We supply hand tools to roofers, duct fitters and siding crews, who fold and seam sheet edges on site. We need a hand-held sheet metal seamer: it grips a sheet's edge, the wrist turns it to make the fold, and a squeeze flattens a hem.

1. Gripping faces in the trade's 6 by 1¼ inch size (152 by 32 mm).
2. Fold steel sheet up to 0.7 mm thick. Squeezed empty, the front edges must close to within 0.2 mm along their whole width.
3. The user must be able to set the fold's depth in quarter-inch steps without a rule.
4. Open at least 9.5 mm at the front, to pass over the 3/8 inch returns on siding trim.
5. A one-hand squeeze of 300 N must press on the sheet with at least 1,200 N at the fold, and must bend nothing permanently.
6. The open handles may span at most 110 mm at the middle of the hand. Allow 90 mm of handle for the hand. The tool must reopen by itself and need no more than 30 N to close empty.
7. Fit our existing belt pouch, 230 mm deep, and stay shut in it. The thumb must free it. It must also hang from a 3 mm cord.
8. Mass at most 1.1 kg.
9. Worn gripping faces must be replaceable on site with a common hexagon key.
10. Work outdoors, in rain and grit, with occasional oiling: 200 squeezes a day for three years.
11. Volume: 20,000 a year.

The maker is a general hand-tool works. It has or can call on moulding, casting, presses, wire forming, machining, forging, sintering, welding, heat treatment and coating, and it buys standard fasteners.

# The design

## Three needs that pull against each other

The pouch limits the length, the hand limits the open span, and the fold wants 1,200 N from 300 N, a ratio of 4:1. More leverage means more handle travel for the same opening.

Other loads follow from the sheet. Folding 0.7 mm steel of about 300 MPa yield across 152 mm takes 300 × 0.7² / 4 × 152 = 5,600 N·mm, or 5.6 N·m. That is easy for a wrist, provided the sheet does not slip.

## Getting 4:1 inside the pouch

A 32 mm deep face, plus room for a pivot eye behind it, puts the front edge 44 mm from the main pivot. Half a hand takes 45 mm at the other end.

| Choice | Option | Result |
|---|---|---|
| Levers | One pivot, 230 mm long | (230 − 44 − 45) / 44 = 3.2:1, so 960 N. Rejected |
| | Handles that spread the jaws' tails | 4.04:1, so 1,210 N before friction. Chosen |
| Gripping faces | One piece with the jaw | Cannot be replaced on site. Rejected |
| | Separate blades, two screws each | Chosen |
| Blade alignment | Screws alone, in 6.6 mm holes | 0.6 / 51 × 76 = 0.9 mm of skew at the blade's end. Rejected |
| | Key on the jaw, 62 mm long, 0.1 mm play | 0.1 / 62 × 76 = 0.12 mm. Chosen |
| Handle's pivot ear | Stepped inward | Locks the folded channel on its punch. Rejected |
| | Stepped outward | Releases. Chosen |

In the chosen layout the handles share a pivot. Ahead of it, each handle carries a link rivet through a jaw's tail. Squeezing spreads the tails, and the jaws rock about the main bolt without crossing.

The link rivets lie 13.5 mm ahead of the handle pivot and 24 mm behind the main bolt. With the hand's middle 100 mm behind the handle pivot, the ratio is 100 / 13.5 × 24 / 44 = 4.04.

The whole hand must therefore sit behind the grips' horns. Both horns run out about 50 mm behind the handle pivot and the finger grip ends at 143 mm, which leaves 143 − 50 = 93 mm for the 90 mm hand. A finger horn 21 mm further back would leave 72 mm, and the first finger would go ahead of it and move the squeeze forward.

Lowering 13.5 mm to 12 mm would give about 4.5:1, but would widen the open span to about 113 mm. I have drawn 13.5 mm, which leaves the clamp short.

## What a 300 N squeeze does to the pivots

- **Link rivet:** 300 × 100 / 13.5 = 2,220 N. In double shear on a 5.85 mm shoulder that is 41 MPa.
- **Handle pivot:** 2,220 + 300 = 2,520 N, shared between two pairs of interleaved ears.
- **Main bolt:** 2,220 + 1,210 = 3,430 N. On the 7.9 mm shoulder that is 70 MPa in shear.
- **Jaw neck:** 1,210 N × 33 mm = 40 N·m. On a section about 9 by 9.6 mm this gives 290 MPa nominal. The half lap at the eye concentrates stress. I estimate 480 MPa there, still to be tested, so the jaw is hardened alloy steel.
- **Handle:** 300 N × 88 mm = 26.4 N·m in the gullet ahead of the tabs, where the 2 mm channel is only about 10.5 mm deep. That is about 300 MPa nominal; the gullet's notch effect is still to be worked out, and the hardness of the C45 set to suit. Just behind the tabs it is about 165 MPa.

## Blades that meet at the front first

Each clamping face is relieved by 0.4 degrees, so an empty tool touches along its front edges. The faces become parallel on sheet of 2 × 44 × tan 0.4° = 0.6 mm.

The nose is 3.2 mm thick and bevelled behind, so it gets in beside an existing upstand. Four notches in each blade end, 6.35 mm apart, mark the depth.

The pad under the blade is 5.5 mm thick. An M6 × 12 screw therefore has 6.5 mm in the blade and stops more than 1 mm below the clamping face.

## Opening, reopening and staying shut

Heels on the jaws meet at 10 mm opening, half a millimetre over the need. The handles have then turned 22 degrees in all.

A torsion spring sits round the handle pivot with a leg in each channel. Shut, it is wound 35 degrees and pushes back with at most 19 N at the hand.

A latch on the far side works as a strut between the link rivets, which must draw together for the tool to open. It carries at most 19 × 100 / 13.5 = 140 N. A hook across the butts would carry only about 13 N, but it would have to bridge some 50 mm at the heel of the hand.

## Pieces and processes at 20,000 a year

Jaws, blades and handles are each used twice, so 40,000 of each justify dies.

| Piece | Material | Process | What it asks of the shape |
|---|---|---|---|
| Jaw | 42CrMo4 | Drop forged, milled, reamed, hardened, blackened | Draft, fillets, stock on fitted faces |
| Blade | 42CrMo4 | Drop forged, milled, tapped, hardened, face ground, zinc plated | 7 degree draft, rounded lobes and pockets |
| Handle | C45 | Blanked, folded, pierced in line, hardened, zinc plated | One thickness, no inward steps |
| Link, latch and pivot rivets | 16MnCr5 | Cold headed, shoulder case hardened, blackened | Soft tenon beyond a square shoulder |
| Main bolt | 23MnB4 | Headed, thread rolled, hardened, shoulder ground, blackened | Shoulder longer than the two eyes |
| Latch | S235 | Blanked, tab bent, zinc plated | Bend radius equal to the thickness |
| Spring | Spring wire | Coiled, stress relieved, phosphated | Legs formed wider than they sit |
| Grips | TPE | Moulded over a core | Bore that draws out at the mouth |

Bought parts are four M6 × 12 button-head screws, an M6 washer and locknut, three M4 washers for the rivets, and an M6 wave washer that holds the latch where it is put.

The rivets are spun over washers that seat on their shoulders, so setting them cannot pinch the ears. The locknut tightens against the bolt's shoulder in the same way, leaving the jaws 0.1 mm of play.

## Order of assembly

1. Seat each blade on its jaw's key and screw it down.
2. Lap the jaws and fit the main bolt, washer and locknut.
3. Lay the spring in one handle, add the other, and fit the pivot rivet and its washer. Spin it over.
4. Bring the handles over the jaw tails. Fit the link rivet, then the wave washer, latch and latch rivet. Add washers and spin both over.
5. Push on the grips.

## Check against the brief

| Need | Verdict |
|---|---|
| 1. Faces | Met as the nominal trade size: 152.4 × 31.5 mm after draft. The corners are rounded, so about 148 mm of the front edge is straight |
| 2. 0.7 mm sheet; 0.2 mm closure | Both to be tested |
| 3. Depth steps | Met: 6.35 mm, four steps |
| 4. Opening | Met: 10.0 mm, for 9.5 mm |
| 5. Clamp of 1,200 N | Missed: 1,210 N before friction. Friction and the spring should take 15 to 20 %, and a hand held up against the horns, its middle 95 mm behind the handle pivot, another 5 % |
| 5. No permanent bend | To be tested, once the notch stress in the handle's gullet is worked out; that and the jaw's lap are the places to watch |
| 6. Span | Missed: about 110 mm as drawn, with no margin, and an estimated 114 mm with the pivots' play taken up |
| 6. Room for the hand | Met: about 93 mm behind the horns |
| 6. Closing and reopening | Closing met: at most 19 N from the spring, of 30 N allowed. Reopening against pivot friction to be tested |
| 7. Pouch, latch, cord | Length met: 227 mm in a 230 mm pouch. Cord met: the loop's eye is just over 4 mm across, for a 3 mm cord. Latch hold and release by the thumb to be tested; latched, the blades rest up to about 1 mm apart |
| 8. Mass | Met: about 0.96 kg, under 1.1 kg |
| 9. Replaceable faces | Met: two screws each, 4 mm key |
| 10. Weather and life | To be tested, over up to 200 × 365 × 3 = 219,000 squeezes. The spring's wire reaches about 1,200 MPa when shut, so its fatigue life must be worked out before release. The blackened jaws and pins depend on oil |
| 11. Volume | Not shown yet: the dies and processes suit 40,000 jaws, blades and handles a year, but the hours for milling, grinding and riveting must be worked out against the maker's capacity |

The two misses are one trade-off. A longer handle would cure the clamp but not fit the pouch, and a higher ratio would widen the span. Stopping the jaws at 9.5 mm would save only about 2 mm of span.

For the clamp, the link rivets must move back toward the handle pivot, and outward so that their heads still clear its stepped ears: a 20 % loss asks for 1,200 / (300 × 0.8) = 5:1, even with the hand up against the horns, so at most 95 / 5 × 24 / 44 = 10.36 mm, which loads the pivots and jaws about 30 % more. For the span, the grips must sit closer together than the 38 mm they now keep when shut; how close is to be worked out with the new ratio, the pivots' play and room for the fingers.

Neither of these two changes is in the model that follows yet, and I hold back its release until both are and the clamp has been measured, since the 20 % is an estimate and 5:1 leaves nothing over.

design.py (build123d, millimetres) builds the pieces and their assembly, and ends with product, the parts list, where each made piece names the folder of its shop programs. Its other words: bodies: what moves as one, the first standing still; joins: how the copies of a body hold; joints: a tree, each at 0 in the pose drawn; after: joints that move first; holds_by: the pair that keeps a setting, or hand, or load; stops: copies that meet at the end of a range; loops: pins that close a linkage; springs: their two ends; order: each copy with the way it comes from, and how far; show: about six seconds of the product at work; stands: false if it is held, hung or bolted down; set: formed after fitting; yearly: how many are made in a year; spec: the ratings, loads, sizes and flows of such a product.

FILE: design.py
from functools import cache
from math import asin, atan2, cos, degrees, hypot, radians, sin, tan

from build123d import *


# Linkage
HINGE_Z = 145.6
LINK_X, LINK_RISE = 11.8, 13.5  # link rivets, from the handle pivot
TAIL_L, REACH = 24, 44  # main pivot to the link rivets, and to the front edge
LINK_Z, LINK_R = HINGE_Z + LINK_RISE, hypot(LINK_X, LINK_RISE)
MAIN_Z = LINK_Z + TAIL_L
GAPE = 10  # between the front edges, when the jaws' heels meet
JAW_SWING = degrees(asin(GAPE / 2 / REACH))
SQUEEZE_N, CLAMP_N = 300, 1200  # usual squeeze, and the clamp at the front edge before friction
PIN_HOLE, MAIN_HOLE = 6, 8
PIN_PLAY, BOLT_PLAY, SIDE_PLAY = 0.15, 0.1, 0.25
END_PLAY, JAW_PLAY = 0.3, 0.1  # kept by the shoulders of the rivets and of the main bolt

# Blade
BLADE_L, BLADE_D, BLADE_T = 152.4, 31.8, 8
NOSE_T, NOSE_D = 3.2, 7.2
NOTCHES, NOTCH_PITCH, NOTCH_W, NOTCH_D, LOBE_R = 4, 6.35, 3.2, 1.4, 2.5
POCKET_L, POCKET_W, POCKET_D, POCKET_SLOPE = 25.5, 17, 3, 38
POCKET_Y, POCKET_Z = 56.5, -19.7
FACE_RELIEF = 0.4  # degrees: the front edges meet first, and the faces are parallel on 0.6 mm sheet
DRAFT, STOCK, EDGE_R = 7, 1, 0.8
KEYWAY_L, KEYWAY_W, KEYWAY_D = 70, 6, 1.6  # under the pad

# Jaw
PAD_L, PAD_TOP_L, PAD_T = 74.5, 67.5, 5.5
PAD_X = BLADE_T + PAD_T
PAD_REAR, PAD_BROW, PAD_FRONT = 13, 27.5, 36
PARTING_X = BLADE_T + 1
SCREW_D, SCREW_L, SCREW_HOLE, SCREW_PITCH, SCREW_Z = 6, 12, 6.6, 51, 21.2
KEY_L, KEY_Z, KEY_PLAY = 62, 29.5, 0.1  # a key on the seat lines the blade up
JAW_T, RIB_T = 9.5, 6.5
NECK_W, NECK_BLEND, RIB_FOOT_W, RIB_BLEND = 12.4, 4, 9.6, 3  # where the pad meets them
TAIL_T, TAIL_R = 11.1, 5.8  # the tail turns in the handle's fork
EYE_R, LAP_R, LAP_ROOT_R, LAP_MOUTH, HEEL_R = 8.5, 9.7, 1, 7.5, 11.5  # half lap, and the heel that stops the opening
HEEL_STOCK, HEEL_ROOT, HEEL_CUT_W, HEEL_CUT_L, HEEL_CUT_R = 0.8, 9.2, 4.3, 10, 2
JAW_BACK, ARCH_X = LINK_X + TAIL_R, 7.4
CHEEK_TOP, CHEEK_END = 11.2, -18.5  # the milled sides of the neck
THROAT_Z, ROOT_R = 10.5, 3
# Half sections as forged, with their draft and stock: x, y
NECK_SECTION = [(-10, 5.2), (PARTING_X, 6.3), (14.5, 4.6), (JAW_BACK, RIB_T / 2, 1)]
TAIL_SECTION = [(-10, 5.2), (PARTING_X, 6.7), (15.7, 6.1), (JAW_BACK, RIB_T / 2, 1)]

# Handle
SHEET, HANDLE_W, HANDLE_L = 2, 15.6, 134
EAR_R, EAR_FLAT, EAR_RAMP = 7.7, 8.1, 4.2
EAR_STEP = SHEET + SIDE_PLAY  # one pivot ear steps outward, as an inward step would lock the channel on its punch
BACK_X, BACK_TOP, BACK_LEAN = 23.8, 8, 8.5
FLAT_END, ROUND_START, KNEE_Z = -7, -13, -31
HEAD_R, SHANK_R = 5, 7  # the back's corners, beside the flat and where it has run out
TANG_LEAN, TANG_TAPER, EDGE_LEAN = 3.7, 0.6, 6.9  # inside the grip
EDGE_X, GULLET_X = 15, 9.6
BARBS, BARB_Z, BARB_PITCH, BARB_H, BARB_L = 3, -85, 16, 1.4, 7  # they keep the grip on
TAB_X, TAB_TOP, TAB_END = 3.4, -16, -26  # the tabs lie flush with the walls, as stepped inward they would trap the punch

# Grips: they follow an arc, and places on them are lengths along it
ARC_R, ARC_X, ARC_Z = 550, 13.5, -21.5
GRIP_W, GRIP_D, GRIP_FLANK, GRIP_CROWN, GRIP_CORNER = 21.6, 17, 5, 0.6, 2.4
GRIP_ROWS = [(12, 18.6), (26, 17.7), (40, 17.1), *[(s, GRIP_D) for s in (54, 68, 82, 96, 106)], (114, 17.2), (123, 18.6), (135, 22)]  # place, depth
MOUTH, MOUTH_SLANT = (15, -47.5), 29
THUMB_BUTT, FINGER_BUTT, BUTT_SLANT, BUTT_R = (26, -139.3), (26, -137.3), 17, 1.5
GRIP_SQUEEZE = 0.3  # a side, on the tang
CORE_LEAN = (TANG_LEAN + EDGE_LEAN) / 2
THUMB_GROOVES, FINGER_GROOVES = 16, 16
GROOVE_LAST, GROOVE_PITCH, GROOVE_R, GROOVE_END = 114, 5, 0.55, 9
PANEL_FROM, PANEL_TO, PANEL_X, PANEL_W, PANEL_D = 57.5, 111.5, 5.9, 4.4, 0.8
VENT_D, VENT_X = 4.5, 32
LOOP_T, LOOP_EDGE_R = 3, 0.8
LOOP = [(26, -121), (20, -127, 5), (17.3, -141.5, 4), (37, -140), (37, -121)]
LOOP_EYE = [(27, -125), (22.4, -128.5, 2), (20.5, -138.7, 1.5), (30, -138)]
# Horn sections: x, middle z, half width, half height
THUMB_HORN = [(19, -46, 9.4, 6), (25, -44, 9.8, 5.5), (31, -42, 9.8, 4.4), (36, -41.2, 9.6, 3.7), (40.5, -43, 8.6, 3.6), (43.5, -44.8, 5.8, 2.8), (44.8, -45.6, 1.5, 0.8)]
FINGER_HORN = THUMB_HORN  # level with the thumb's, so the whole hand fits behind it
HORN_BLEND = 4

# Rivets and main bolt
RIVET_D, BOLT_D = PIN_HOLE - PIN_PLAY, MAIN_HOLE - BOLT_PLAY
RIVET_HEAD_D, RIVET_HEAD_H, TENON_D = 10, 2.5, 4.2
STAKE_D, STAKE_H = 6.6, 1.8
BURR_D, BURR_HOLE, BURR_T = 9, 4.3, 0.8  # the washer under a rivet's staked end, ISO 7089 M4
BOLT_AF, BOLT_HEAD_H = 13, 5
BOLT_L, BOLT_THREAD, BOLT_NECK_D, BOLT_NECK_L = 20, 6, 5, 1.5
WASHER_D, WASHER_HOLE, WASHER_T = 12, 6.4, 1.6  # ISO 7089 M6

# Latch, on the far side: a strut between the link rivets, which draw together as the tool opens
LATCH_T, LATCH_EYE_R, LATCH_SWING = 2, 6, 45
LATCH_L = 2 * LINK_X - RIVET_HEAD_D / 2 + 0.25  # its rounded lip just passes the link rivet's head when the tool is squeezed shut
LATCH_LIP, LATCH_NOSE, LATCH_RAKE, LATCH_BELLY = 3, 6, 7, 13  # the nose is raked past centre, so the spring keeps the latch in
RELIEF_L, RELIEF_SLANT, RELIEF_W, RELIEF_R = 5, 12, 8, 3.5  # behind the lip, it clears the ramp of the stepped pivot ear
THUMB_W, THUMB_L, THUMB_H, THUMB_R = 6, 15, 7, 2
THUMB_ANGLE = degrees(atan2(LINK_RISE, LINK_X) + asin((EAR_R + THUMB_W / 2 + PIN_PLAY) / LINK_R)) + LATCH_SWING  # swung open, it meets the pivot ear
WAVE_T, WAVE_GAP = 0.5, 0.7
LATCH_Y = HANDLE_W / 2 + WAVE_GAP

# Shoulder lengths
LINK_GRIP, PIVOT_GRIP = HANDLE_W + END_PLAY, HANDLE_W + 2 * EAR_STEP + END_PLAY
LATCH_GRIP, BOLT_GRIP = HANDLE_W + WAVE_GAP + LATCH_T, JAW_T + JAW_PLAY

# Return spring
WIRE, COIL_R, COIL_PITCH, COILS = 2.5, 6.3, 2.6, 3
LEG_SPLAY, LEG_ROOT, LEG_BEND_R, FOOT_Z, FOOT_L = 42, 7, 5, -18, 6
SPRING_WIND = 35  # degrees from free, with the tool shut
COIL_WRAP = 360 * COILS + 180 - 2 * LEG_SPLAY
COIL_H = COIL_PITCH * COIL_WRAP / 360


def slope(angle):
    return tan(radians(angle))


def polar(radius, angle):
    return Vector(radius * cos(radians(angle)), radius * sin(radians(angle)))


def rounded(*corners):
    """A face through corners (u, v) or (u, v, radius)."""
    with BuildSketch(mode=Mode.PRIVATE) as outline:
        with BuildLine():
            Polyline(*[c[:2] for c in corners], close=True)
        make_face()
        for u, v, radius in (c for c in corners if len(c) == 3):
            fillet(outline.vertices().sort_by_distance((u, v, 0))[0], radius)
    return outline.sketch


def both_sides(*corners):
    """Corners on the +v side, followed by their mirror images."""
    return [*corners, *[(c[0], -c[1], *c[2:]) for c in reversed(corners)]]


@cache
def blade_forging():
    """Origin: middle of the finished front edge. The clamping face looks toward -x."""
    end = BLADE_L / 2 + STOCK * slope(DRAFT)
    notches = [corner for z in (-k * NOTCH_PITCH for k in range(1, NOTCHES + 1))
               for corner in ((z + NOTCH_W / 2, end, LOBE_R), (z, end - NOTCH_D, 0.4), (z - NOTCH_W / 2, end, LOBE_R))]
    with BuildPart() as blade:
        with BuildSketch(Plane((-STOCK, 0, 0), x_dir=(0, 0, 1), z_dir=(1, 0, 0))):
            add(rounded(*both_sides((0, end, LOBE_R), *notches, (-BLADE_D, end, LOBE_R))))
        extrude(amount=STOCK + BLADE_T, taper=DRAFT)
        with BuildSketch(Plane.XZ):  # bevelled nose
            add(rounded((NOSE_T, 0), (BLADE_T, -NOSE_D), (BLADE_T, 0)))
        extrude(amount=BLADE_L, both=True, mode=Mode.SUBTRACT)
        with BuildSketch(Plane.YZ.offset(BLADE_T)):
            with Locations((POCKET_Y, POCKET_Z), (-POCKET_Y, POCKET_Z)):
                Rectangle(POCKET_L, POCKET_W)
        extrude(amount=-POCKET_D, taper=POCKET_SLOPE, mode=Mode.SUBTRACT)
        fillet([e for e in blade.edges() if e.bounding_box().min.X > 0], EDGE_R)
    return blade.part


def make_blade():
    with BuildPart() as blade:
        add(blade_forging())
        split(bisect_by=Plane((0, 0, 0), z_dir=(1, 0, slope(FACE_RELIEF))))
        with BuildSketch(Plane.YZ):  # tapped M6, for ISO 7380 screws
            with Locations((0, SCREW_Z - REACH)), GridLocations(SCREW_PITCH, 0, 2, 1):
                Circle(SCREW_D / 2)
        extrude(amount=BLADE_T, mode=Mode.SUBTRACT)
        with BuildSketch(Plane.YZ.offset(BLADE_T)), Locations((0, KEY_Z - REACH)):
            SlotOverall(KEYWAY_L, KEYWAY_W)
        extrude(amount=-KEYWAY_D, mode=Mode.SUBTRACT)
    return blade.part


@cache
def jaw_forging():
    """Origin: the main pivot. The dies part at PARTING_X."""
    heel, inner, tip = polar(HEEL_R, JAW_SWING - 90), LINK_X - TAIL_R, -TAIL_L - TAIL_R
    brow = PAD_BROW - (JAW_BACK - PAD_X) * (PAD_FRONT - PAD_BROW) / (PAD_X - PARTING_X)
    with BuildPart() as jaw:
        for z, corners in ((tip - 2, TAIL_SECTION), (CHEEK_END, TAIL_SECTION), (CHEEK_END + 4, NECK_SECTION), (PAD_FRONT, NECK_SECTION)):
            with BuildSketch(Plane.XY.offset(z)):
                add(rounded(*both_sides(*corners)))
        loft(ruled=True)
        with BuildSketch(Plane.XY.offset(PAD_REAR + 1.6)):  # the rib blends into the pad
            add(rounded(*both_sides((PAD_X - 1, RIB_FOOT_W), (PAD_X, RIB_FOOT_W), (PAD_X, RIB_FOOT_W / 2, RIB_BLEND), (JAW_BACK - 1, RIB_T / 2))))
        extrude(amount=PAD_BROW - PAD_REAR)
        with BuildSketch(Plane.XZ):  # heel, arch, tail, rib, throat and eye
            add(rounded((-HEEL_STOCK, 0), (heel.X - HEEL_STOCK, heel.Y), (ARCH_X, heel.Y - 0.7, 5), (ARCH_X, CHEEK_END, 6),
                        (inner, 2 - TAIL_L, 6), (inner, tip + 1.5, 3), (PARTING_X, tip - 0.3), (JAW_BACK + 0.3, tip + 0.5, 5),
                        (JAW_BACK + 0.3, brow - 0.5, 5), (PAD_X, PAD_BROW), (PARTING_X, PAD_BROW),
                        (BLADE_T - STOCK, PAD_REAR + 1), (BLADE_T - STOCK, THROAT_Z, 3), (-0.9, EYE_R - 0.1)))
            Circle(EYE_R)
        extrude(amount=TAIL_T, both=True, mode=Mode.INTERSECT)
        under = (PARTING_X - BLADE_T + STOCK) * slope(DRAFT)
        with BuildPart() as pad:
            for x, length, rear, front, neck in ((BLADE_T - STOCK, PAD_L - 2 * under, PAD_REAR + under, PAD_FRONT - under, NECK_W - 2 * under),
                                                 (PARTING_X, PAD_L, PAD_REAR, PAD_FRONT, NECK_W), (PAD_X, PAD_TOP_L, PAD_REAR + 0.7, PAD_BROW, RIB_FOOT_W)):
                with BuildSketch(Plane((x, 0, 0), x_dir=(0, 0, 1), z_dir=(1, 0, 0))):  # the pad blends into the neck
                    add(rounded(*both_sides((front, length / 2), (rear, length / 2), (rear, neck / 2, NECK_BLEND), (rear - NECK_BLEND - 1, neck / 2))))
            loft(ruled=True)
            fillet([e for e in pad.edges() if e.center().X > PARTING_X + 1], EDGE_R)
    return jaw.part


def make_jaw():
    """The forging, milled and drilled. Both jaws are alike, half a turn apart."""
    with BuildPart() as jaw:
        add(jaw_forging())
        with BuildSketch(Plane.XZ):  # blade seat
            add(rounded((0, THROAT_Z), (BLADE_T, THROAT_Z, ROOT_R), (BLADE_T, REACH), (0, REACH)))
        extrude(amount=PAD_L, both=True, mode=Mode.SUBTRACT)
        with BuildSketch(Plane.YZ.offset(BLADE_T)), Locations((0, KEY_Z)):  # the key, left standing in the seat's stock
            Rectangle(KEY_L, KEYWAY_W - KEY_PLAY)
        extrude(amount=-STOCK)
        with BuildSketch(Plane.YZ):  # cheeks and tail faces
            add(rounded((JAW_T / 2, CHEEK_TOP, ROOT_R), (JAW_T / 2, CHEEK_END, ROOT_R), (TAIL_T, CHEEK_END), (TAIL_T, CHEEK_TOP)))
            add(rounded((TAIL_T / 2, 0), (TAIL_T / 2, -REACH), (TAIL_T, -REACH), (TAIL_T, 0)))
            mirror(about=Plane.YZ)
        extrude(amount=REACH, both=True, mode=Mode.SUBTRACT)
        with BuildPart(Plane.ZX, mode=Mode.SUBTRACT) as lap:  # half lap, with a round root
            Cylinder(LAP_R, JAW_T, align=(Align.CENTER, Align.CENTER, Align.MIN))
            fillet(lap.edges().group_by(Axis.Y)[0], LAP_ROOT_R)
        with BuildPart(mode=Mode.SUBTRACT) as mouth:  # it runs out gently into the throat
            Box(2 * LAP_MOUTH, JAW_T, PAD_REAR, align=(Align.CENTER, Align.MIN, Align.MIN))
            fillet(mouth.edges().group_by(Axis.Y)[0].filter_by(Axis.Z), ROOT_R)
        with BuildSketch(Plane.XZ):  # the heel's stop face, and both pivot holes
            with Locations(Rot(0, 0, JAW_SWING) * Pos(0, HEEL_CUT_R - HEEL_ROOT)):
                RectangleRounded(HEEL_CUT_W, HEEL_CUT_L, HEEL_CUT_R, align=(Align.MAX, Align.MAX))
            Circle(MAIN_HOLE / 2)
            with Locations((LINK_X, -TAIL_L)):
                Circle(PIN_HOLE / 2)
        extrude(amount=TAIL_T, both=True, mode=Mode.SUBTRACT)
        with BuildSketch(Plane.YZ):
            with Locations((0, SCREW_Z)), GridLocations(SCREW_PITCH, 0, 2, 1):
                Circle(SCREW_HOLE / 2)
        extrude(amount=JAW_BACK, mode=Mode.SUBTRACT)
    return jaw.part


def back_x(z):
    """The outside of the handle's back."""
    return BACK_X - max(z, KNEE_Z) * slope(BACK_LEAN) + max(KNEE_Z - z, 0) * slope(TANG_LEAN)


def edge_x(z):
    """The handle's open edge, behind the tabs."""
    return EDGE_X + (TAB_END - z) * slope(EDGE_LEAN)


def channel_rows():
    """Sections of the handle: z, half width, outside corner radius."""
    half, end = HANDLE_W / 2, -HANDLE_L - 2
    narrow = half - (KNEE_Z - end) * slope(TANG_TAPER)
    return [(LINK_RISE + EAR_R + 2, half, HEAD_R), (FLAT_END, half, HEAD_R), (ROUND_START, half, SHANK_R), (KNEE_Z, half, half - 0.5), (end, narrow, narrow - 0.5)]


@cache
def channel(inset):
    """All that lies within the handle's outer face (inset 0) or inner face (inset SHEET)."""
    with BuildPart() as form:
        for z, half, radius in channel_rows():
            with BuildSketch(Plane.XY.offset(z)):
                add(rounded(*both_sides((-EAR_R - 2, half - inset), (back_x(z) - inset, half - inset, radius - inset))))
        loft(ruled=True)
    return form.part


def stepped_channel(inset):
    """The channel with the step of one pivot ear."""
    wall, mouth = HANDLE_W / 2 - inset, -EAR_R - 2
    ear = EAR_FLAT + (SHEET - inset) * tan(atan2(EAR_STEP, EAR_RAMP) / 2)
    with BuildPart() as form:
        add(channel(inset))
        with BuildSketch(Plane.XZ.offset(-wall)), Locations((mouth / 2, 0)):
            SlotCenterToCenter(-mouth, 2 * (ear + EAR_RAMP))
        extrude(amount=-EAR_STEP, taper=degrees(atan2(EAR_RAMP, EAR_STEP)))
        split(bisect_by=Plane.YZ.offset(mouth))
    return form.part


def handle_outline():
    """The handle from the side, in x and z."""
    lean, outside = (TAB_TOP - TAB_END) / 2 * slope(BACK_LEAN), back_x(-HANDLE_L) + 1
    barbs = [corner for z in (BARB_Z - k * BARB_PITCH for k in range(BARBS))
             for corner in ((edge_x(z), z, 0.5), (edge_x(z) - BARB_H, z - 0.5, 0.6), (edge_x(z - BARB_L), z - BARB_L))]
    with BuildSketch() as outline:
        add(rounded((LINK_X - EAR_R, LINK_RISE), (LINK_X - EAR_R, EAR_R, 1.2), (0, EAR_R), (0, -EAR_R), (GULLET_X, -EAR_R, 4), (GULLET_X, TAB_TOP + 0.5, 3.8),
                    (TAB_X - lean, TAB_TOP - 0.5, 2), (TAB_X + lean, TAB_END, 2), (EDGE_X, TAB_END, 5.5), *barbs, (edge_x(-HANDLE_L), -HANDLE_L, 2),
                    (outside, -HANDLE_L), (outside, BACK_TOP), (LINK_X + EAR_R + 0.3, BACK_TOP, 1.5), (LINK_X + EAR_R, LINK_RISE)))
        with Locations((0, 0), (LINK_X, LINK_RISE)):
            Circle(EAR_R)
    return outline.sketch


def make_handle():
    """Origin: the handle pivot."""
    with BuildPart() as handle:
        add(stepped_channel(0))
        add(stepped_channel(SHEET), mode=Mode.SUBTRACT)
        with BuildSketch(Plane.XZ):
            add(handle_outline())
            with Locations((0, 0), (LINK_X, LINK_RISE)):
                Circle(PIN_HOLE / 2, mode=Mode.SUBTRACT)
        extrude(amount=HANDLE_W, both=True, mode=Mode.INTERSECT)
        with Locations((BACK_X, 0, BACK_TOP)):  # fork for the jaw's tail
            Box(BACK_X, HANDLE_W - 2 * SHEET, TAIL_L, align=(Align.CENTER, Align.CENTER, Align.MIN), mode=Mode.SUBTRACT)
    return handle.part


def station(length):
    """The plane across a grip, so far along its arc; its x points to the grip's back."""
    out = polar(1, degrees(length / ARC_R))
    return Plane((ARC_X + ARC_R * (1 - out.X), 0, ARC_Z - ARC_R * out.Y), x_dir=(out.X, 0, out.Y), z_dir=(-out.Y, 0, out.X))


def slanted(point, angle):
    """A plane through (x, z) that rises toward +x."""
    return Plane((point[0], 0, point[1]), z_dir=(-slope(angle), 0, 1))


TANG = slanted((VENT_X, -HANDLE_L), CORE_LEAN)  # across the tang's end


@cache
def grip_bore():
    """The room for the tang"""
    end, outside = -HANDLE_L, back_x(-HANDLE_L) + 1
    with BuildPart() as bore:
        add(channel(GRIP_SQUEEZE))
        with BuildSketch(Plane.XZ):
            add(rounded((edge_x(KNEE_Z) + GRIP_SQUEEZE, KNEE_Z), (edge_x(end) + GRIP_SQUEEZE, end), (outside, end), (outside, KNEE_Z)))
        extrude(amount=HANDLE_W, both=True, mode=Mode.INTERSECT)
    return bore.part

def sleeve(horn, butt, grooves):
    """What both grips share. Origin: the handle pivot."""
    half = GRIP_W / 2
    with BuildPart() as grip:
        for length, depth in GRIP_ROWS:
            with BuildSketch(station(length)) as section:
                with BuildLine():
                    EllipticalCenterArc((GRIP_FLANK, 0), depth - GRIP_FLANK, half, start_angle=-90, arc_size=180)
                    Line((GRIP_FLANK, half), (GRIP_CROWN, half))
                    ThreePointArc((GRIP_CROWN, half), (0, 0), (GRIP_CROWN, -half))
                    Line((GRIP_CROWN, -half), (GRIP_FLANK, -half))
                make_face()
                fillet(section.vertices().group_by(Axis.X)[0], GRIP_CORNER)
        loft()
        split(bisect_by=slanted(butt, -BUTT_SLANT))
        fillet(grip.faces().sort_by(Axis.Z)[0].edges(), BUTT_R)
        for x, z, wide, high in horn:
            with BuildSketch(Plane.YZ.offset(x)), Locations((0, z)):
                Ellipse(wide, high)
        loft()
        fillet(grip.edges(Select.NEW), HORN_BLEND)
        split(bisect_by=slanted(MOUTH, MOUTH_SLANT), keep=Keep.BOTTOM)
        for k in range(grooves):
            across = station(GROOVE_LAST - k * GROOVE_PITCH)
            path = Edge.make_three_point_arc(*[across.from_local_coords(p) for p in ((GROOVE_END, -half), (GRIP_D, 0), (GROOVE_END, half))])
            with BuildSketch(Plane(path @ 0, x_dir=path @ 0 - path.arc_center, z_dir=path % 0)):
                Circle(GROOVE_R)
            sweep(path=path, mode=Mode.SUBTRACT)
        middle = [station(s).from_local_coords((PANEL_X, 0)) for s in (PANEL_FROM, (PANEL_FROM + PANEL_TO) / 2, PANEL_TO)]
        for side in (1, -1):  # sunken side panels
            with BuildSketch(Plane.XZ.offset(side * (half - PANEL_D))):
                SlotArc(Edge.make_three_point_arc(*[(p.X, p.Z) for p in middle]), PANEL_W)
            extrude(amount=side * 2 * PANEL_D, mode=Mode.SUBTRACT)
    return grip.part


@cache
def thumb_grip_body():
    return sleeve(THUMB_HORN, THUMB_BUTT, THUMB_GROOVES)


def vent():
    """The hole in the thumb grip's butt."""
    return Solid.make_cylinder(VENT_D / 2, 16, TANG.offset(-14))


def make_thumb_grip():
    with BuildPart() as grip:
        add(thumb_grip_body())
        add([grip_bore(), vent()], mode=Mode.SUBTRACT)
    return grip.part

@cache
def finger_grip_body():
    with BuildPart() as grip:
        with BuildSketch(Plane.XZ):  # hanging loop
            add(rounded(*LOOP))
            add(rounded(*LOOP_EYE), mode=Mode.SUBTRACT)
        extrude(amount=LOOP_T / 2, both=True)
        fillet(grip.edges().filter_by(Plane.XZ), LOOP_EDGE_R)
        add(sleeve(FINGER_HORN, FINGER_BUTT, FINGER_GROOVES))
    return grip.part


def make_finger_grip():
    with BuildPart() as grip:
        add(finger_grip_body())
        add(grip_bore(), mode=Mode.SUBTRACT)
    return grip.part


def rivet_with(grip, *end):
    """A shoulder rivet from under its head (z = 0), finished by the corners of its tenon's end."""
    head, shoulder = RIVET_HEAD_D / 2, RIVET_D / 2
    with BuildPart() as rivet:
        with BuildSketch(Plane.XZ):
            add(rounded((0, -RIVET_HEAD_H), (head, -RIVET_HEAD_H, 0.3), (head, 0), (shoulder, 0), (shoulder, grip, 0.2), (TENON_D / 2, grip), *end))
        revolve()
    return rivet.part


def staked_rivet(grip):
    """The soft tenon is spun over a washer that seats on the hard shoulder, so setting it pinches no ear."""
    seat, top = grip + BURR_T, grip + BURR_T + STAKE_H
    return rivet_with(grip, (TENON_D / 2, seat), (STAKE_D / 2, seat), (STAKE_D / 2, top, 0.4), (0.6, top), (0, top - 0.3))


def make_link_rivet():
    return staked_rivet(LINK_GRIP)


def make_latch_rivet():
    return staked_rivet(LATCH_GRIP)


def make_pivot_rivet():
    return staked_rivet(PIVOT_GRIP)


def latch_outline(thumb_length):
    """The latch in the flat, with its nose toward +x and its thumb arm so long."""
    lip = polar(LATCH_L, degrees(asin(LATCH_LIP / LATCH_L)))
    to_ear = Vector(LINK_X, LINK_RISE) - lip
    flank = degrees(atan2(to_ear.Y, to_ear.X) + asin((EAR_R + PIN_PLAY) / to_ear.length))  # shut, it rests on the pivot ear
    relief, knee, belly = lip - polar(RELIEF_L, RELIEF_SLANT), lip + polar(RELIEF_W, flank), lip + polar(LATCH_BELLY, flank)
    heel = lip - polar(LATCH_NOSE, 90 - LATCH_RAKE)
    with BuildSketch() as outline:
        add(rounded((0, -LATCH_EYE_R), (heel.X, heel.Y, 1), (lip.X, lip.Y, 1), (relief.X, relief.Y, RELIEF_R),
                    (knee.X, knee.Y, 1.5), (belly.X, belly.Y, 3), (0, LATCH_EYE_R)))
        Circle(LATCH_EYE_R)
        with Locations(Rot(0, 0, THUMB_ANGLE)):
            RectangleRounded(thumb_length, THUMB_W, THUMB_R, align=(Align.MIN, Align.CENTER))
        fillet(outline.vertices().sort_by_distance(polar(LATCH_EYE_R, THUMB_ANGLE))[:2], THUMB_R)
    return outline.sketch


def make_latch():
    """Origin: its pivot, on the face toward the handle"""
    root, inside, outside = THUMB_L - THUMB_R, THUMB_L + THUMB_R, THUMB_L + THUMB_R + LATCH_T
    with BuildPart() as latch:
        extrude(latch_outline(THUMB_L), amount=LATCH_T)
        with BuildSketch(Plane.XZ.rotated((0, 0, THUMB_ANGLE))):  # thumb tab
            add(rounded((root, 0), (outside, 0, THUMB_R + LATCH_T), (outside, THUMB_H), (inside, THUMB_H), (inside, LATCH_T, THUMB_R), (root, LATCH_T)))
        extrude(amount=THUMB_W / 2, both=True)
        fillet(latch.edges().group_by(Axis.Z)[-1].sort_by(SortBy.LENGTH)[:2], THUMB_R)
        Hole(PIN_HOLE / 2)
    return latch.part


def hexagon(across_flats, height):
    """A chamfered hexagon standing on z = 0."""
    with BuildPart() as block:
        Cylinder(across_flats * 0.58, height, align=(Align.CENTER, Align.CENTER, Align.MIN))
        chamfer(block.edges().filter_by(GeomType.CIRCLE), across_flats * 0.07)
        with BuildSketch():
            RegularPolygon(across_flats / 2, 6, major_radius=False)
        extrude(amount=height, mode=Mode.INTERSECT)
    return block.part


def make_main_bolt():
    """The jaws turn on its shoulder, and the M6 locknut is tightened against it; the head takes a 13 mm spanner."""
    shoulder, neck, thread, run_out = BOLT_D / 2, BOLT_NECK_D / 2, BOLT_THREAD / 2, -BOLT_GRIP - BOLT_NECK_L
    with BuildPart() as bolt:
        with BuildSketch(Plane.XZ):
            add(rounded((0, 0), (shoulder, 0), (shoulder, -BOLT_GRIP), (neck, -BOLT_GRIP), (neck, run_out), (thread, run_out),
                        (thread, 0.7 - BOLT_L), (thread - 0.7, -BOLT_L), (0, -BOLT_L)))
        revolve()
        add(hexagon(BOLT_AF, BOLT_HEAD_H))
    return bolt.part


def make_locknut():
    """ISO 7040 M6"""
    with BuildPart() as nut:
        add(hexagon(10, 5.2))
        with Locations((0, 0, 6.1)):
            Cone(4.7, 4, 1.8)
        Hole(BOLT_THREAD / 2)
    return nut.part


def ring(outside, hole, thickness):
    with BuildPart() as washer:
        Cylinder(outside / 2, thickness, align=(Align.CENTER, Align.CENTER, Align.MIN))
        Hole(hole / 2)
    return washer.part


def make_washer():
    return ring(WASHER_D, WASHER_HOLE, WASHER_T)


def make_rivet_washer():
    return ring(BURR_D, BURR_HOLE, BURR_T)


def make_wave_washer():
    """DIN 137 M6, drawn flat: its friction keeps the latch where it is put"""
    return ring(WASHER_D, WASHER_HOLE, WAVE_T)


def make_blade_screw():
    """ISO 7380 M6 x 12."""
    with BuildPart() as screw:
        with BuildSketch(Plane.XZ):
            with BuildLine():
                Polyline((2.6, 3.3), (0, 3.3), (0, -SCREW_L), (2.4, -SCREW_L), (SCREW_D / 2, 0.6 - SCREW_L), (SCREW_D / 2, 0), (5.25, 0), (5.25, 0.5))
                RadiusArc((2.6, 3.3), (5.25, 0.5), 5)
            make_face()
        revolve()
        with BuildSketch(Plane.XY.offset(3.3)):
            RegularPolygon(2, 6, major_radius=False)
        extrude(amount=-2.2, mode=Mode.SUBTRACT)
    return screw.part


def spring_corners():
    """One leg, from its tip to the coil. It is cranked so that the foot lies in the middle of the channel."""
    root = polar(COIL_R, LEG_SPLAY) - Vector(0, 0, COIL_H / 2)
    ankle = Vector(back_x(FOOT_Z) - SHEET - WIRE / 2, FOOT_Z)
    return [ankle + polar(FOOT_L, BACK_LEAN - 90), ankle, root + polar(LEG_ROOT, LEG_SPLAY - 90), root]


def make_spring():
    """A torsion spring about z; each foot lies in the bottom of a handle's channel."""
    with BuildLine() as line:
        FilletPolyline(*spring_corners(), radius=LEG_BEND_R)
    leg = line.wire()
    coil = Edge.make_helix(COIL_PITCH, COIL_H, COIL_R, center=(0, 0, -COIL_H / 2)).rotate(Axis.Z, LEG_SPLAY)
    with BuildPart() as spring:
        with BuildSketch(Plane(leg @ 0, z_dir=leg % 0)):
            Circle(WIRE / 2)
        sweep(path=Wire([*leg.edges(), coil, *leg.rotate(Axis.Y, 180).edges()]))
    return spring.part


def handle_swing():
    """How far each handle turns from shut until the jaws' heels meet."""
    link_x = LINK_X * cos(radians(JAW_SWING)) - TAIL_L * sin(radians(JAW_SWING))
    return degrees(atan2(LINK_X, LINK_RISE) - asin(link_x / LINK_R))


if __name__ == "__main__":
    blade, jaw, handle, burr, screw = make_blade(), make_jaw(), make_handle(), make_rivet_washer(), make_blade_screw()
    right, left, to_front, to_back = Rot(0, 0, 0), Rot(0, 0, 180), Rot(90, 0, 0), Rot(-90, 0, 0)
    hinge, main = Pos(0, 0, HINGE_Z), Pos(0, 0, MAIN_Z)
    right_link, left_link = Pos(LINK_X, 0, LINK_Z), Pos(-LINK_X, 0, LINK_Z)
    shoulders = (right_link * Pos(0, -LINK_GRIP / 2, 0), left_link * Pos(0, -HANDLE_W / 2, 0), hinge * Pos(0, -PIVOT_GRIP / 2, 0))
    assembly = Compound(children=[
        *[main * side * jaw for side in (right, left)],  # Jaw
        *[main * side * Pos(0, 0, REACH) * blade for side in (right, left)],  # Blade
        *[main * side * Pos(PAD_X, k * SCREW_PITCH / 2, SCREW_Z) * Rot(0, 90, 0) * screw for side in (right, left) for k in (-1, 1)],  # Blade screw
        main * Pos(0, -BOLT_GRIP / 2, 0) * to_front * make_main_bolt(),  # Main bolt-1
        main * Pos(0, BOLT_GRIP / 2, 0) * to_back * make_washer(),  # Washer-1
        main * Pos(0, BOLT_GRIP / 2 + WASHER_T, 0) * to_back * make_locknut(),  # Locknut-1
        *[hinge * side * handle for side in (right, left)],  # Handle
        right_link * Pos(0, LINK_GRIP / 2, 0) * to_front * make_link_rivet(),  # Link rivet-1
        left_link * Pos(0, LATCH_Y + LATCH_T, 0) * to_front * make_latch_rivet(),  # Latch rivet-1
        hinge * Pos(0, PIVOT_GRIP / 2, 0) * to_front * make_pivot_rivet(),  # Pivot rivet-1
        *[shoulder * to_front * burr for shoulder in shoulders],  # Rivet washer
        left_link * Pos(0, LATCH_Y - WAVE_T, 0) * to_back * make_wave_washer(),  # Wave washer-1
        left_link * Pos(0, LATCH_Y, 0) * to_back * make_latch(),  # Latch-1
        hinge * to_front * make_spring(),  # Spring-1
        hinge * right * make_finger_grip(),  # Finger grip-1
        hinge * left * make_thumb_grip(),  # Thumb grip-1
    ])

FOOT = spring_corners()[0]
OPEN = round(2 * handle_swing(), 1)
PULL_OFF = -TANG.z_dir
product = {
    "name": "Compound-lever hand seamer",
    "yearly": 20000,
    "pieces": {
        "Jaw": {"folder": "jaw", "material": "alloy steel 42CrMo4", "finish": "blackened steel"},
        "Blade": {"folder": "blade", "material": "alloy steel 42CrMo4", "finish": "zinc steel"},
        "Handle": {"folder": "handle", "material": "steel C45", "finish": "zinc steel"},
        "Link rivet": {"folder": "link_rivet", "material": "case-hardening steel 16MnCr5", "finish": "blackened steel", "set": True},
        "Latch rivet": {"folder": "latch_rivet", "material": "case-hardening steel 16MnCr5", "finish": "blackened steel", "set": True},
        "Pivot rivet": {"folder": "pivot_rivet", "material": "case-hardening steel 16MnCr5", "finish": "blackened steel", "set": True},
        "Main bolt": {"folder": "main_bolt", "material": "bolt steel 23MnB4", "finish": "blackened steel"},
        "Latch": {"folder": "latch", "material": "mild steel S235", "finish": "zinc steel"},
        "Spring": {"folder": "spring", "material": "spring steel", "finish": "blackened steel"},  # music wire, stress relieved after coiling and phosphated
        "Finger grip": {"folder": "finger_grip", "material": "TPE", "finish": "#262f86 plastic"},
        "Thumb grip": {"folder": "thumb_grip", "material": "TPE", "finish": "#262f86 plastic"},
        "Blade screw": {"bought": "ISO7380 M6x12", "finish": "blackened steel"},
        "Washer": {"bought": "ISO7089 M6", "finish": "blackened steel"},
        "Locknut": {"bought": "ISO7040 M6", "finish": "blackened steel"},
        "Rivet washer": {"bought": "ISO7089 M4", "finish": "blackened steel"},
        "Wave washer": {"bought": "DIN137 M6", "finish": "blackened steel"},
    },
    "bodies": {
        "finger handle": ["Handle-1", "Finger grip-1", "Link rivet-1", "Rivet washer-1", "Spring-1"],  # the spring is fast to neither handle and bears on both
        "thumb handle": ["Handle-2", "Thumb grip-1", "Latch rivet-1", "Rivet washer-2", "Wave washer-1", "Pivot rivet-1", "Rivet washer-3"],  # the rivets float in their holes
        "right jaw": ["Jaw-1", "Blade-1", "Blade screw-1", "Blade screw-2", "Main bolt-1", "Washer-1", "Locknut-1"],  # the bolt floats, and may turn with either jaw
        "left jaw": ["Jaw-2", "Blade-2", "Blade screw-3", "Blade screw-4"],
        "latch": ["Latch-1"],
    },
    "joins": [["Link rivet-1", "Rivet washer-1", "stake"], ["Latch rivet-1", "Rivet washer-2", "stake"], ["Pivot rivet-1", "Rivet washer-3", "stake"],
              ["Finger grip-1", "Handle-1", "press"], ["Thumb grip-1", "Handle-2", "press"]],  # stretched over the barbed tangs
    "joints": [
        {"name": "handles", "type": "hinge", "on": "finger handle", "moves": "thumb handle", "at": [0, 0, HINGE_Z], "axis": [0, 1, 0], "range": [0, OPEN],
         "after": {"latch": LATCH_SWING}, "holds_by": ["Latch-1", "Link rivet-1"]},
        {"name": "latch", "type": "hinge", "on": "thumb handle", "moves": "latch", "at": [-LINK_X, 0, LINK_Z], "axis": [0, -1, 0], "range": [0, LATCH_SWING],
         "holds_by": ["Wave washer-1", "Latch-1"]},
        {"name": "link", "type": "hinge", "on": "finger handle", "moves": "right jaw", "at": [LINK_X, 0, LINK_Z], "axis": [0, 1, 0]},
        {"name": "jaws", "type": "hinge", "on": "right jaw", "moves": "left jaw", "at": [0, 0, MAIN_Z], "axis": [0, -1, 0]},
    ],
    "loops": [{"between": ["thumb handle", "left jaw"], "at": [-LINK_X, 0, LINK_Z], "axis": [0, 1, 0]}],
    "stops": [{"joint": "handles", "at": 0, "between": ["Blade-1", "Blade-2"]}, {"joint": "handles", "at": OPEN, "between": ["Jaw-1", "Jaw-2"]},
              *[{"joint": "latch", "at": end, "between": ["Latch-1", "Handle-1"]} for end in (0, LATCH_SWING)]],
    "springs": [{"copy": "Spring-1", "from": ["finger handle", [FOOT.X, -FOOT.Z, HINGE_Z + FOOT.Y]], "to": ["thumb handle", [-FOOT.X, FOOT.Z, HINGE_Z + FOOT.Y]]}],
    "order": [
        {"put": ["Jaw-1"]},
        {"put": ["Blade-1"], "from": [-1, 0, 0], "travel": 25},
        {"put": ["Blade screw-1", "Blade screw-2"], "from": [1, 0, 0], "travel": 20},
        {"group": "left jaw", "steps": [
            {"put": ["Jaw-2"]},
            {"put": ["Blade-2"], "from": [1, 0, 0], "travel": 25},
            {"put": ["Blade screw-3", "Blade screw-4"], "from": [-1, 0, 0], "travel": 20}]},
        {"put": ["@left jaw"], "from": [0, 1, 0], "travel": 160},
        {"put": ["Main bolt-1"], "from": [0, -1, 0], "travel": 60},
        {"put": ["Washer-1"], "from": [0, 1, 0], "travel": 40},
        {"put": ["Locknut-1"], "from": [0, 1, 0], "travel": 40},
        {"group": "handles", "steps": [
            {"put": ["Handle-1"]},
            {"put": ["Spring-1"], "from": [-1, 0, 0], "travel": 40},
            {"put": ["Handle-2"], "from": [-1, 0, 0], "travel": 40},  # goes in spread, and winds the spring as it is closed
            {"put": ["Pivot rivet-1"], "from": [0, 1, 0], "travel": 30},
            {"put": ["Rivet washer-3"], "from": [0, -1, 0], "travel": 10}]},
        {"put": ["@handles"], "from": [0, 0, -1], "travel": 25},
        {"put": ["Link rivet-1"], "from": [0, 1, 0], "travel": 30},
        {"put": ["Wave washer-1"], "from": [0, 1, 0], "travel": 10},
        {"put": ["Latch-1"], "from": [0, 1, 0], "travel": 15},
        {"put": ["Latch rivet-1"], "from": [0, 1, 0], "travel": 30},
        {"put": ["Rivet washer-1", "Rivet washer-2"], "from": [0, -1, 0], "travel": 10},
        {"put": ["Finger grip-1"], "from": [PULL_OFF.X, 0, PULL_OFF.Z], "travel": 105},
        {"put": ["Thumb grip-1"], "from": [-PULL_OFF.X, 0, PULL_OFF.Z], "travel": 105},
    ],
    "show": [{"move": {"latch": LATCH_SWING}, "seconds": 0.6}, *[{"move": {"handles": angle}, "seconds": 1.2} for angle in (OPEN, 0, OPEN, 0)],
             {"move": {"latch": 0}, "seconds": 0.6}],
    "stands": False,
    "spec": {
        "size": [None, BLADE_L, 230],
        "grams": 960,
        "work": [{"drive": "handles", "by": "hand", "out": "jaws", "travel": 13, "newtons": CLAMP_N * REACH}],
        "loads": [{"joint": "handles", "newtons": SQUEEZE_N}],
    },
}
